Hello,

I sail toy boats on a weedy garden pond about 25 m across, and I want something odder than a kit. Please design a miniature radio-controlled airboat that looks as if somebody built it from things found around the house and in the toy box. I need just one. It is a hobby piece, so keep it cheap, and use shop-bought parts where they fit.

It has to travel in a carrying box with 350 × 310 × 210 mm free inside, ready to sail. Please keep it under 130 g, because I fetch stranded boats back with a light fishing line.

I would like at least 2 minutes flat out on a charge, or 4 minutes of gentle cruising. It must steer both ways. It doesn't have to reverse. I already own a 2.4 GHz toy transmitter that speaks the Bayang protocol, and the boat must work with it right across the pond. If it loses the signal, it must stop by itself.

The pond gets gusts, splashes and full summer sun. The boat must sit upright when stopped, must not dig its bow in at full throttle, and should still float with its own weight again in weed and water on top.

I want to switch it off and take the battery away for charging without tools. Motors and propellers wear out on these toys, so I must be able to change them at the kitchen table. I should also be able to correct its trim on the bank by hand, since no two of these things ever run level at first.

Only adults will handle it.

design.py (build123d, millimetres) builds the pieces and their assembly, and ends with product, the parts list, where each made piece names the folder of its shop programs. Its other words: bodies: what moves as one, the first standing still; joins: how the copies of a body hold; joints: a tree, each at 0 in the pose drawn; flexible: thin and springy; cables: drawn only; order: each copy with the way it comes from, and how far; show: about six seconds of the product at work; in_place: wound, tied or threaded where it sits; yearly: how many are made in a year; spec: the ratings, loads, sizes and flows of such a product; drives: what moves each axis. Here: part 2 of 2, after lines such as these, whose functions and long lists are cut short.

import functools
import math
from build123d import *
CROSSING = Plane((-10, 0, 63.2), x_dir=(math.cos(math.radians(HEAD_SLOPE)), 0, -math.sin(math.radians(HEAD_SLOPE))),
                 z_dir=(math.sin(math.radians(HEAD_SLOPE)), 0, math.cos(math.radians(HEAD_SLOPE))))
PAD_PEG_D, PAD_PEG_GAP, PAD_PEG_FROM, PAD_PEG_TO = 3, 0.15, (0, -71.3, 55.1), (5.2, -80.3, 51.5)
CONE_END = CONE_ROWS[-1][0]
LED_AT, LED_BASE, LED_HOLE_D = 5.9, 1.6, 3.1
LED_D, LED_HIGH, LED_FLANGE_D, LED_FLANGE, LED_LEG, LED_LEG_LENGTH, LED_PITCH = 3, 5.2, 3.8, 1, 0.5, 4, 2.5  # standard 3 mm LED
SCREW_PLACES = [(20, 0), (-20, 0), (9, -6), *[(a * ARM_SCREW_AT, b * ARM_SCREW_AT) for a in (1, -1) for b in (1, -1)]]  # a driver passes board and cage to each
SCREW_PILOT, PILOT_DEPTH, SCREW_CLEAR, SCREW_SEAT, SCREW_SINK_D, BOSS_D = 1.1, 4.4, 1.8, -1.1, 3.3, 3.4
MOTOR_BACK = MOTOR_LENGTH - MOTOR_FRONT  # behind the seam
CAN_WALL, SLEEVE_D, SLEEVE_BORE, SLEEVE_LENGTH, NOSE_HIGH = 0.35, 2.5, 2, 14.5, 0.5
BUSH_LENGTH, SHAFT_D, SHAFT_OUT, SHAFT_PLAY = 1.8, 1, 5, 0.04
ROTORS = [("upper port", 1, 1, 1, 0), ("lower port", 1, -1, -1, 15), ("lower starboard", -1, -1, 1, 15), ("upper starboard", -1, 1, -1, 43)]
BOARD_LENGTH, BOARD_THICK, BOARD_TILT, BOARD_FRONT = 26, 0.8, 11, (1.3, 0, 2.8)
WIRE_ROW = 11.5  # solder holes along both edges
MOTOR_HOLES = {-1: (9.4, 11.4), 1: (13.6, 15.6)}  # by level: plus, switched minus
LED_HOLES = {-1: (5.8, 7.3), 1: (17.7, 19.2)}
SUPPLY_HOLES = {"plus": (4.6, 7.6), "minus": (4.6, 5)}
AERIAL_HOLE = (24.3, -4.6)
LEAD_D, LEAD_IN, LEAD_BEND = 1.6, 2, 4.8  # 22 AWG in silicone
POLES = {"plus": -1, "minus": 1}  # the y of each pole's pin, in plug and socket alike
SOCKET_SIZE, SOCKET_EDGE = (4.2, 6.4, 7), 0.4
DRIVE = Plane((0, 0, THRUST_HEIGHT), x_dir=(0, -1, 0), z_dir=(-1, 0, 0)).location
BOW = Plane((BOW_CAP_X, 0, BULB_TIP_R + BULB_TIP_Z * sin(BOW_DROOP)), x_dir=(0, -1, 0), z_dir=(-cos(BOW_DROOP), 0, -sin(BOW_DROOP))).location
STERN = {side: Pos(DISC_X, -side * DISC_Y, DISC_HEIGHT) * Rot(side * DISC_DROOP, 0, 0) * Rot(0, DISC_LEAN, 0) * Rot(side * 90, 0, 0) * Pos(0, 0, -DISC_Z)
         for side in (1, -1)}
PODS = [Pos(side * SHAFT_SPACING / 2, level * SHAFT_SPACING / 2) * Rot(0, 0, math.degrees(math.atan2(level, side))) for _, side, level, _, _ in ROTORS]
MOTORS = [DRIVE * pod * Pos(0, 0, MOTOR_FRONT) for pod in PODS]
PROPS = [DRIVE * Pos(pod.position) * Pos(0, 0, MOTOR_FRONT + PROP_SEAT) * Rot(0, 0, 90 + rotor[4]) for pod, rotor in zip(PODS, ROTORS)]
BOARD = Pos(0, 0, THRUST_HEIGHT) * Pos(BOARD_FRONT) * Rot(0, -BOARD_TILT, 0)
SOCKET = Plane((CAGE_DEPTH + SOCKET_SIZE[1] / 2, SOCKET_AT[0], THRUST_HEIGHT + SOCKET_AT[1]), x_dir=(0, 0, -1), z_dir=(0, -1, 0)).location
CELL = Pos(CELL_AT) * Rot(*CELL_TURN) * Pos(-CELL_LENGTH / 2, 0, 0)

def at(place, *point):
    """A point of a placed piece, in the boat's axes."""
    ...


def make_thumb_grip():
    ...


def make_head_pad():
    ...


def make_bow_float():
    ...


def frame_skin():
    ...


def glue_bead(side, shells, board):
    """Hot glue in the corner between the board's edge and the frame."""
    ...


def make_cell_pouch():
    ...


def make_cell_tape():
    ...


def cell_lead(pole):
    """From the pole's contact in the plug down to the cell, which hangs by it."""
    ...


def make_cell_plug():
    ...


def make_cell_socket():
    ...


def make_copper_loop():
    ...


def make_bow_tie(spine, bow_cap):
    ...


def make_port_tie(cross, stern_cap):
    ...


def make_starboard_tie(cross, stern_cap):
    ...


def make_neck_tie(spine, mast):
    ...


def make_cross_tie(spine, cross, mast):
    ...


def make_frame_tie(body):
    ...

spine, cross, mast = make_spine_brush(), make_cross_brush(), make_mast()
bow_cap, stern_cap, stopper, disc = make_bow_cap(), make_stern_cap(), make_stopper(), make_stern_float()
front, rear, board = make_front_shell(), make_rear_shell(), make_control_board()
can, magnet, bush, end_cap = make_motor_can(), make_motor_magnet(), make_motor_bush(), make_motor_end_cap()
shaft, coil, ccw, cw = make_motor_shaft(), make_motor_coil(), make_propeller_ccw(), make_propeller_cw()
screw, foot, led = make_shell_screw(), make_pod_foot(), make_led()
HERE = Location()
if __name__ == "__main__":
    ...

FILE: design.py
    assembly = Compound(children=[
        HERE * spine,  # Spine brush-1
        HERE * make_thumb_grip(),  # Thumb grip-1
        HERE * cross,  # Cross brush-1
        HERE * make_head_pad(),  # Head pad-1
        BOW * make_bow_float(),  # Bow float-1
        BOW * bow_cap,  # Bow cap-1
        *[place * disc for place in STERN.values()],  # Stern float
        *[place * stern_cap for place in STERN.values()],  # Stern cap
        *[place * stopper for place in (BOW, *STERN.values())],  # Stopper
        HERE * make_bow_tie(spine, BOW * bow_cap),  # Bow tie-1
        HERE * make_port_tie(cross, STERN[1] * stern_cap),  # Port tie-1
        HERE * make_starboard_tie(cross, STERN[-1] * stern_cap),  # Starboard tie-1
        HERE * make_neck_tie(spine, mast),  # Neck tie-1
        HERE * make_cross_tie(spine, cross, mast),  # Cross tie-1
        HERE * make_frame_tie(DRIVE * frame_skin()),  # Frame tie-1
        HERE * mast,  # Mast-1
        HERE * make_copper_loop(),  # Copper loop-1
        DRIVE * front,  # Front shell-1
        DRIVE * rear,  # Rear shell-1
        *[DRIVE * Location((x, y, SCREW_SEAT), (180, 0, 0)) * screw for x, y in SCREW_PLACES],  # Shell screw
        *[DRIVE * pod * Pos(0, 0, CONE_END) * foot for pod in PODS],  # Pod foot
        *[DRIVE * pod * Pos(LED_AT, 0, LED_BASE) * led for pod in PODS],  # LED
        *[place * can for place in MOTORS],  # Motor can
        *[place * magnet for place in MOTORS],  # Motor magnet
        *[place * Pos(0, 0, z) * bush for place in MOTORS for z in (NOSE_HIGH - BUSH_LENGTH, -SLEEVE_LENGTH)],  # Motor bush
        *[place * end_cap for place in MOTORS],  # Motor end cap
        *[place * shaft for place in MOTORS],  # Motor shaft
        *[place * coil for place in MOTORS],  # Motor coil
        PROPS[0] * ccw,  # White propeller CCW-1
        PROPS[1] * cw,  # White propeller CW-1
        PROPS[2] * ccw,  # Black propeller CCW-1
        PROPS[3] * cw,  # Black propeller CW-1
        BOARD * board,  # Control board-1
        HERE * glue_bead(1, DRIVE * rear, BOARD * board),  # Port glue bead-1
        HERE * glue_bead(-1, DRIVE * rear, BOARD * board),  # Starboard glue bead-1
        SOCKET * make_cell_socket(),  # Cell socket-1
        SOCKET * make_cell_plug(),  # Cell plug-1
        HERE * cell_lead("plus"),  # Cell red lead-1
        HERE * cell_lead("minus"),  # Cell black lead-1
        CELL * make_cell_tape(),  # Cell tape-1
        CELL * make_cell_pouch(),  # Cell pouch-1
    ])


# ---- Leads
MOTOR_LEAD_D, LED_LEAD_D, AERIAL_D = 0.8, 0.3, 0.5
AERIAL_WAY = [(22.6, -2.2, 4), (18, 6, 4.6), (3.5, 3.5, 4.6)]  # a quarter wave, bent over the board
LEAD_COLOURS = {1: ("white plastic", "black plastic"), -1: ("red plastic", "blue plastic")}  # by the rotor's hand
SLOT_FORWARD, SLOT_AFT = [(-2, -9.3), (-4.8, -8.4), (-8.5, -5.6)], [(-2.2, -9.4), (-5, -10.3)]  # (x, z) in the cone's slot
LEAD_WAYS = {  # out of the pod, and on through the air to the board
    "upper port": (SLOT_FORWARD, [(5.6, -21.1, 146), (12.4, -15.5, 141)]),
    "lower port": (SLOT_FORWARD, [(2.2, -25.8, 106), (-0.4, -29.6, 113.4), (1.4, -27, 120.6), (5.4, -20, 125.2)]),
    "lower starboard": (SLOT_FORWARD, [(5, 22.2, 106.8), (3.3, 19.8, 114), (3.2, 19.4, 121.6), (7.8, 18.2, 125.8)]),
    "upper starboard": (SLOT_AFT, [(13, 23.6, 149.6), (14.6, 16, 142.6)])}


def point(place, *local):
    return [round(v, 2) for v in at(place, *local)]


def way(place, *local):
    return [round(v, 3) for v in (at(place, *local) - place.position).normalized()]


def lead(d, finish, start, between, end):
    """A lead from one end (place, way) to the other through some points, each passed in the direction from the last to the next."""
    line = [Vector(p) for p in (start[0], *between, end[0])]
    passes = [["hull", [round(v, 2) for v in p], [round(v, 3) for v in ((p - a).normalized() + (b - p).normalized()).normalized()]] for a, p, b in zip(line, line[1:], line[2:])]
    return {"d": d, "finish": finish, "through": [["hull", *start], *passes, ["hull", *end]]}


def pod_leads(pod, rotor):
    """Two leads from the motor's end cap and two from the LED's legs, out through the cone's slot and into their holes in the board."""
    name, side, level, hand, _ = rotor
    place, back, leg = DRIVE * pod, -MOTOR_BACK, LED_BASE - LED_LEG_LENGTH
    slot, air = LEAD_WAYS[name]
    hole = lambda x: (point(BOARD, x, -side * WIRE_ROW, BOARD_THICK * (level > 0)), way(BOARD, 0, 0.3 * side, -level))
    onward = lambda y, shift: [*(at(place, x, y, z) for x, z in slot), *(Vector(p) + Vector(shift, 0, -0.5 * shift) for p in air)]
    for k, y in enumerate((-0.42, 0.42)):
        yield lead(MOTOR_LEAD_D, LEAD_COLOURS[hand][k], (point(place, 0.8, y, back), way(place, -1, 0, -1)), onward(y, 0.9 * k), hole(MOTOR_HOLES[level][k]))
        groove = [at(place, 4.05, 0.6 * y, leg - 1), at(place, 4.05, 0.6 * y, back + 0.2), at(place, 2.4, y, back - 0.8)]
        yield lead(LED_LEAD_D, "#e8c4bc plastic", (point(place, LED_AT - LED_LEG / 2, 3 * y, leg + 0.8), way(place, -1, -y, 0)),
                   [*groove, *onward(2.5 * y, 1.7 + 0.4 * k)], hole(LED_HOLES[level][k]))


def supply_leads():
    """The socket's own leads: each pole's pin to the hole of that pole at J1."""
    for pole, colour in (("plus", "red plastic"), ("minus", "black plastic")):
        start = point(SOCKET, 0, POLES[pole], SOCKET_SIZE[2]), way(SOCKET, 0, 0, 1)
        yield lead(LEAD_D, colour, start, [], (point(BOARD, *SUPPLY_HOLES[pole], 0), way(BOARD, 0, 0, 1)))


def aerial():
    *between, end = AERIAL_WAY
    return lead(AERIAL_D, "white plastic", (point(BOARD, *AERIAL_HOLE, BOARD_THICK), way(BOARD, 0, 0, 1)), [at(BOARD, *p) for p in between], (point(BOARD, *end), way(BOARD, -1, -0.3, 0)))


MOTOR = "brushed coreless quadcopter motor 0720, 7 x 20, shaft 1, 3.7 V, 1.4 A, 48000 rpm, 60 mm leads"  # two of each direction
POUCH = "lithium polymer pouch cell 601730, 3.7 V, 0.24 Ah, 50 C, with 15 A protection board, 22 AWG leads and 15 A plug"
BULB = "clear craft ornament, blown PET, lamp shape 55 x 115, with cap"
DISC = "clear craft ornament, blown PET, disc 86 x 40, with cap"
PROP_COPIES = ["White propeller CCW-1", "White propeller CW-1", "Black propeller CCW-1", "Black propeller CW-1"]
FLOATS = [("Bow float-1", "Bow cap-1", "Stopper-1", BOW), ("Stern float-1", "Stern cap-1", "Stopper-2", STERN[1]), ("Stern float-2", "Stern cap-2", "Stopper-3", STERN[-1])]
AFT, AHEAD = [1, 0, 0], [-1, 0, 0]
CROSSPIECE_WAY = [[0, 0, 3.4], [-8, 0, 3.4], [-30, 0, 0]]  # out of the mast's crook, over its bight, and clear


def motor_parts(n):
    return [f"Motor {part}-{n}" for part in ("can", "magnet", "end cap", "shaft", "coil")] + [f"Motor bush-{2 * n - 1}", f"Motor bush-{2 * n}"]


def twist_tie(length, grams):
    return {"bought": f"twist tie, soft wire in black PVC, 1.6 x {length}", "material": "steel wire in pvc", "finish": "black plastic", "grams": grams, "flexible": True}


def bought_propeller(colour, letter):
    return {"bought": f"two-blade quadcopter propeller 55 mm for a 1 mm shaft, type {letter}, {colour}", "material": "PP", "finish": f"{colour} plastic", "grams": 0.2}


def throttle(port, starboard, seconds):
    return {"move": {name: hand * (port if side > 0 else starboard) for name, side, _, hand, _ in ROTORS}, "seconds": seconds, "steady": True}


product = {
    "name": "Radio-controlled airboat from found parts",
    "yearly": 1,
    "pieces": {
        "Spine brush": {"folder": "spine_brush", "material": "PA12", "finish": "white plastic"},
        "Thumb grip": {"folder": "thumb_grip", "material": "resin", "finish": "#0f6cb4 plastic"},
        "Cross brush": {"folder": "cross_brush", "material": "PA12", "finish": "white plastic"},
        "Head pad": {"folder": "head_pad", "material": "resin", "finish": "#10a8f0 plastic"},
        "Bow float": {"bought": BULB, "material": "PET", "finish": "clear", "grams": 9.5},
        "Stern float": {"bought": DISC, "material": "PET", "finish": "clear", "grams": 11},
        "Bow cap": {"bought": BULB, "material": "aluminium, bright plated", "finish": "nickel", "grams": 2.3},
        "Stern cap": {"bought": DISC, "material": "aluminium, bright plated", "finish": "nickel", "grams": 1.2},
        "Stopper": {"folder": "stopper", "material": "PA12", "finish": "white plastic"},
        "Mast": {"folder": "mast", "material": "aluminium 1050-H14", "finish": "aluminium", "flexible": True},
        "Copper loop": {"folder": "copper_loop", "material": "copper", "finish": "copper", "flexible": True},
        "Front shell": {"folder": "front_shell", "material": "PA12", "finish": "black plastic"},
        "Rear shell": {"folder": "rear_shell", "material": "PA12", "finish": "black plastic"},
        "White propeller CCW": bought_propeller("white", "B"),
        "White propeller CW": bought_propeller("white", "A"),
        "Black propeller CCW": bought_propeller("black", "B"),
        "Black propeller CW": bought_propeller("black", "A"),
        "Control board": {"folder": "control_board", "material": "FR4", "finish": "#1d4a2c plastic"},
        "Bow tie": twist_tie(150, 0.7),
        "Port tie": twist_tie(140, 0.7),
        "Starboard tie": twist_tie(110, 0.5),
        "Neck tie": twist_tie(60, 0.3),
        "Cross tie": twist_tie(70, 0.3),
        "Frame tie": twist_tie(90, 0.4),
        "Shell screw": {"bought": "TAPPING 1.4x5"},
        "Pod foot": {"bought": "FOOT 6x1.5"},
        "LED": {"bought": "LED 3", "finish": "clear"},
        "Motor can": {"bought": MOTOR, "material": "steel, nickel plated", "finish": "nickel", "grams": 1.5},
        "Motor magnet": {"bought": MOTOR, "material": "neodymium magnet", "finish": "nickel", "grams": 1.1},
        "Motor bush": {"bought": MOTOR, "material": "sintered bronze", "finish": "bronze", "grams": 0.03},
        "Motor end cap": {"bought": MOTOR, "material": "nylon with precious-metal brushes", "finish": "white plastic", "grams": 0.1},
        "Motor shaft": {"bought": MOTOR, "material": "stainless steel", "finish": "steel", "grams": 0.15},
        "Motor coil": {"bought": MOTOR, "material": "enamelled copper", "finish": "copper", "grams": 0.6},
        "Port glue bead": {"bought": "hot-melt glue, port bead", "material": "hot-melt EVA resin", "finish": "#8d97a3 plastic", "grams": 0.1},
        "Starboard glue bead": {"bought": "hot-melt glue, starboard bead", "material": "hot-melt EVA resin", "finish": "#8d97a3 plastic", "grams": 0.1},
        "Cell socket": {"bought": "keyed two-pin socket A30 (BT2.0 pattern), 1 mm round pins, 15 A, with 22 AWG leads", "material": "nylon with gilded pins", "finish": "black plastic", "grams": 0.4},
        "Cell plug": {"bought": POUCH, "material": "nylon with gilded contacts", "finish": "black plastic", "grams": 0.3},
        "Cell red lead": {"bought": POUCH, "material": "copper wire in silicone", "finish": "#8a1418 plastic", "grams": 0.2, "flexible": True},
        "Cell black lead": {"bought": POUCH, "material": "copper wire in silicone", "finish": "black plastic", "grams": 0.2, "flexible": True},
        "Cell tape": {"bought": POUCH, "material": "polyimide tape over a board", "finish": "#c8962c plastic", "grams": 0.6},
        "Cell pouch": {"bought": POUCH, "material": "cell in aluminium foil", "finish": "aluminium", "grams": 5.4},
    },
    "bodies": {"hull": ["Spine brush-1"],
               **{f"{rotor[0]} rotor": [f"Motor shaft-{n}", f"Motor coil-{n}", prop] for n, (rotor, prop) in enumerate(zip(ROTORS, PROP_COPIES), 1)}},
    "joins": [
        ["Thumb grip-1", "Spine brush-1", "glue"], ["Head pad-1", "Cross brush-1", "glue"], ["Cross brush-1", "Spine brush-1", "glue"],
        *[[cap_copy, float_copy, "glue"] for float_copy, cap_copy, _, _ in FLOATS],
        *[[stopper_copy, float_copy, "glue"] for float_copy, _, stopper_copy, _ in FLOATS],
        ["Bow tie-1", "Spine brush-1", "tie"], ["Bow tie-1", "Bow cap-1", "tie"],
        ["Port tie-1", "Cross brush-1", "tie"], ["Port tie-1", "Stern cap-1", "tie"],
        ["Starboard tie-1", "Cross brush-1", "tie"], ["Starboard tie-1", "Stern cap-2", "tie"],
        ["Cross tie-1", "Cross brush-1", "tie"], ["Cross tie-1", "Spine brush-1", "tie"], ["Cross tie-1", "Mast-1", "tie"],
        ["Neck tie-1", "Spine brush-1", "tie"], ["Neck tie-1", "Mast-1", "tie"], ["Mast-1", "Front shell-1", "tie"], ["Mast-1", "Rear shell-1", "tie"],
        ["Frame tie-1", "Front shell-1", "tie"], ["Frame tie-1", "Rear shell-1", "tie"], ["Copper loop-1", "Rear shell-1", "tie"],
        *[[f"Motor can-{n}", "Front shell-1", "press"] for n in range(1, 5)],
        *[[prop, f"Motor shaft-{n}", "press"] for n, prop in enumerate(PROP_COPIES, 1)],
        *[[f"LED-{n}", "Front shell-1", "glue"] for n in range(1, 5)],
        *[[f"Pod foot-{n}", "Rear shell-1", "glue"] for n in range(1, 5)],
        *[[f"{side} glue bead-1", other, "glue"] for side in ("Port", "Starboard") for other in ("Control board-1", "Rear shell-1")],
        ["Cell socket-1", "Rear shell-1", "glue"], ["Cell tape-1", "Cell pouch-1", "glue"],
        ["Cell plug-1", "Cell socket-1", "press"],  # a friction plug that is pulled by hand to switch off and to charge
        *[[f"Cell {colour} lead-1", other, how] for colour in ("red", "black") for other, how in (("Cell plug-1", "crimp"), ("Cell tape-1", "solder"))],
    ],
    "joints": [{"name": rotor[0], "type": "hinge", "on": "hull", "moves": f"{rotor[0]} rotor", "at": point(place, 0, 0, 0), "axis": AHEAD} for rotor, place in zip(ROTORS, MOTORS)],
    # 0.74 mN m an ampere gives 0.95 mN m at 1.4 A; the propeller takes that at 22000 rpm and pulls 0.18 N, so 0.7 N from the four.
    "drives": [{"joint": rotor[0], "by": [f"Motor can-{n}", f"Motor shaft-{n}"], "rated": 0.00095, "peak": 0.002, "speed": 132000} for n, rotor in enumerate(ROTORS, 1)],
    # Rails. VBAT: the cell through its protection board and plug, 3.0 to 4.2 V, on the red (plus) and black leads to J1 and through the 8 A fuse F1.
    #        Full throttle takes 5.7 A at 3.7 V and 6.6 A at 4.2 V; four motors at their peak take 10.8 A, for the moment of a start.
    #        The cell gives 12 A, plug and socket bear 15 A, and the fuse lies below both.
    #        +3V0: regulator U4, 60 mA, for controller U1, gyro and accelerometer U2, radio U3 with its wire aerial, and the LEDs.
    # Motors, 1.4 A each and 2.7 A at peak, between VBAT and a 5 A low-side transistor with its flywheel diode: upper port Q1 at M1, lower port Q2 at M2,
    #        lower starboard Q3 at M3, upper starboard Q4 at M4. LEDs, 3 mA each: D5 to D8 in the same order.
    # Stall: U1 reads VBAT, and each motor's current across 20 milliohms, R1 to R4 at Q1 to Q4. Over 1.8 A at full throttle and 3.7 V for 0.5 s,
    #        and in proportion at other throttle and voltage, it switches that motor off until the throttle is closed.
    # No brakes, encoders or stop button: the plug is the switch, and resistors hold the gates low while the controller is idle.
    "cables": [*[cable for pod, rotor in zip(PODS, ROTORS) for cable in pod_leads(pod, rotor)], *supply_leads(),
               aerial()],
    "order": [
        {"put": ["Spine brush-1"]},
        {"put": ["Thumb grip-1"], "from": [0, 0, 1], "travel": 10},
        {"group": "crosspiece", "steps": [{"put": ["Cross brush-1"]},
                                          {"put": ["Head pad-1"], "from": list(Vector(PAD_PEG_TO) - Vector(PAD_PEG_FROM)), "travel": 20}]},
        {"group": "drive", "steps": [  # on the bench
            {"put": ["Front shell-1"]},
            {"put": [f"LED-{n}" for n in range(1, 5)], "from": AFT, "travel": 12},
            *[{"put": motor_parts(n), "from": AFT, "travel": 25} for n in range(1, 5)],
            {"put": ["Rear shell-1"], "from": AFT, "travel": 15},  # the leads are drawn through its slots while it is still open
            {"put": [f"Shell screw-{n}" for n in range(1, len(SCREW_PLACES) + 1)], "from": AFT, "travel": 12},
            {"put": [f"Pod foot-{n}" for n in range(1, 5)], "from": AFT, "travel": 5},
            {"put": ["Frame tie-1"], "in_place": "tied"},
            {"put": ["Mast-1"], "in_place": "wound"},  # it comes bent; only coil and hook are closed round the frame
            {"put": ["@crosspiece"], "path": CROSSPIECE_WAY},  # its grooves rest on the mast's legs
            {"put": PROP_COPIES, "from": AHEAD, "travel": 10},  # the frame stands on its four feet, which back the motors; the mast takes none of the push
            {"put": ["Copper loop-1"], "in_place": "wound"},  # it comes bent; its eyes are closed round the rail
            {"put": ["Cell socket-1"], "from": AFT, "travel": 25},
            {"put": ["Control board-1"], "from": way(BOARD, 1, 0, 0), "travel": 15},  # all leads are soldered before it is glued
            {"put": ["Port glue bead-1", "Starboard glue bead-1"], "in_place": "poured"}]},
        {"put": ["@drive"], "from": list(CROSSING.z_dir), "travel": 30},  # onto the tenon, with epoxy; the mast's bight and legs drop into their grooves
        {"put": ["Neck tie-1", "Cross tie-1"], "in_place": "tied"},
        *[step for k, (float_copy, cap_copy, stopper_copy, place) in enumerate(FLOATS, 1) for step in (
            {"group": f"float {k}", "steps": [{"put": [float_copy]}, {"put": [cap_copy], "from": way(place, 0, 0, -1), "travel": 30},
                                              {"put": [stopper_copy], "from": way(place, 0, 0, -1), "travel": 10}]},
            {"put": [f"@float {k}"], "from": [a - b for a, b in zip(way(place, 0, 0, 1), (0, 0, 1.5))], "travel": 40})],
        {"put": ["Bow tie-1", "Port tie-1", "Starboard tie-1"], "in_place": "tied"},
        {"put": ["Cell plug-1", "Cell red lead-1", "Cell black lead-1", "Cell tape-1", "Cell pouch-1"], "path": [[0, 8, 0], [40, 0, 0]]},
    ],
    "show": [{"light": True, "seconds": 0.4}, throttle(720, 720, 1.4), throttle(2160, 1080, 1.4), throttle(2520, 2520, 1.4), throttle(4320, 4320, 1.4)],
    "spec": {"grams": 118, "volts": 3.7, "watts": 21, "run_hours": 0.04, "size": [317, None, 185], "use": "outdoor, wet"},
}
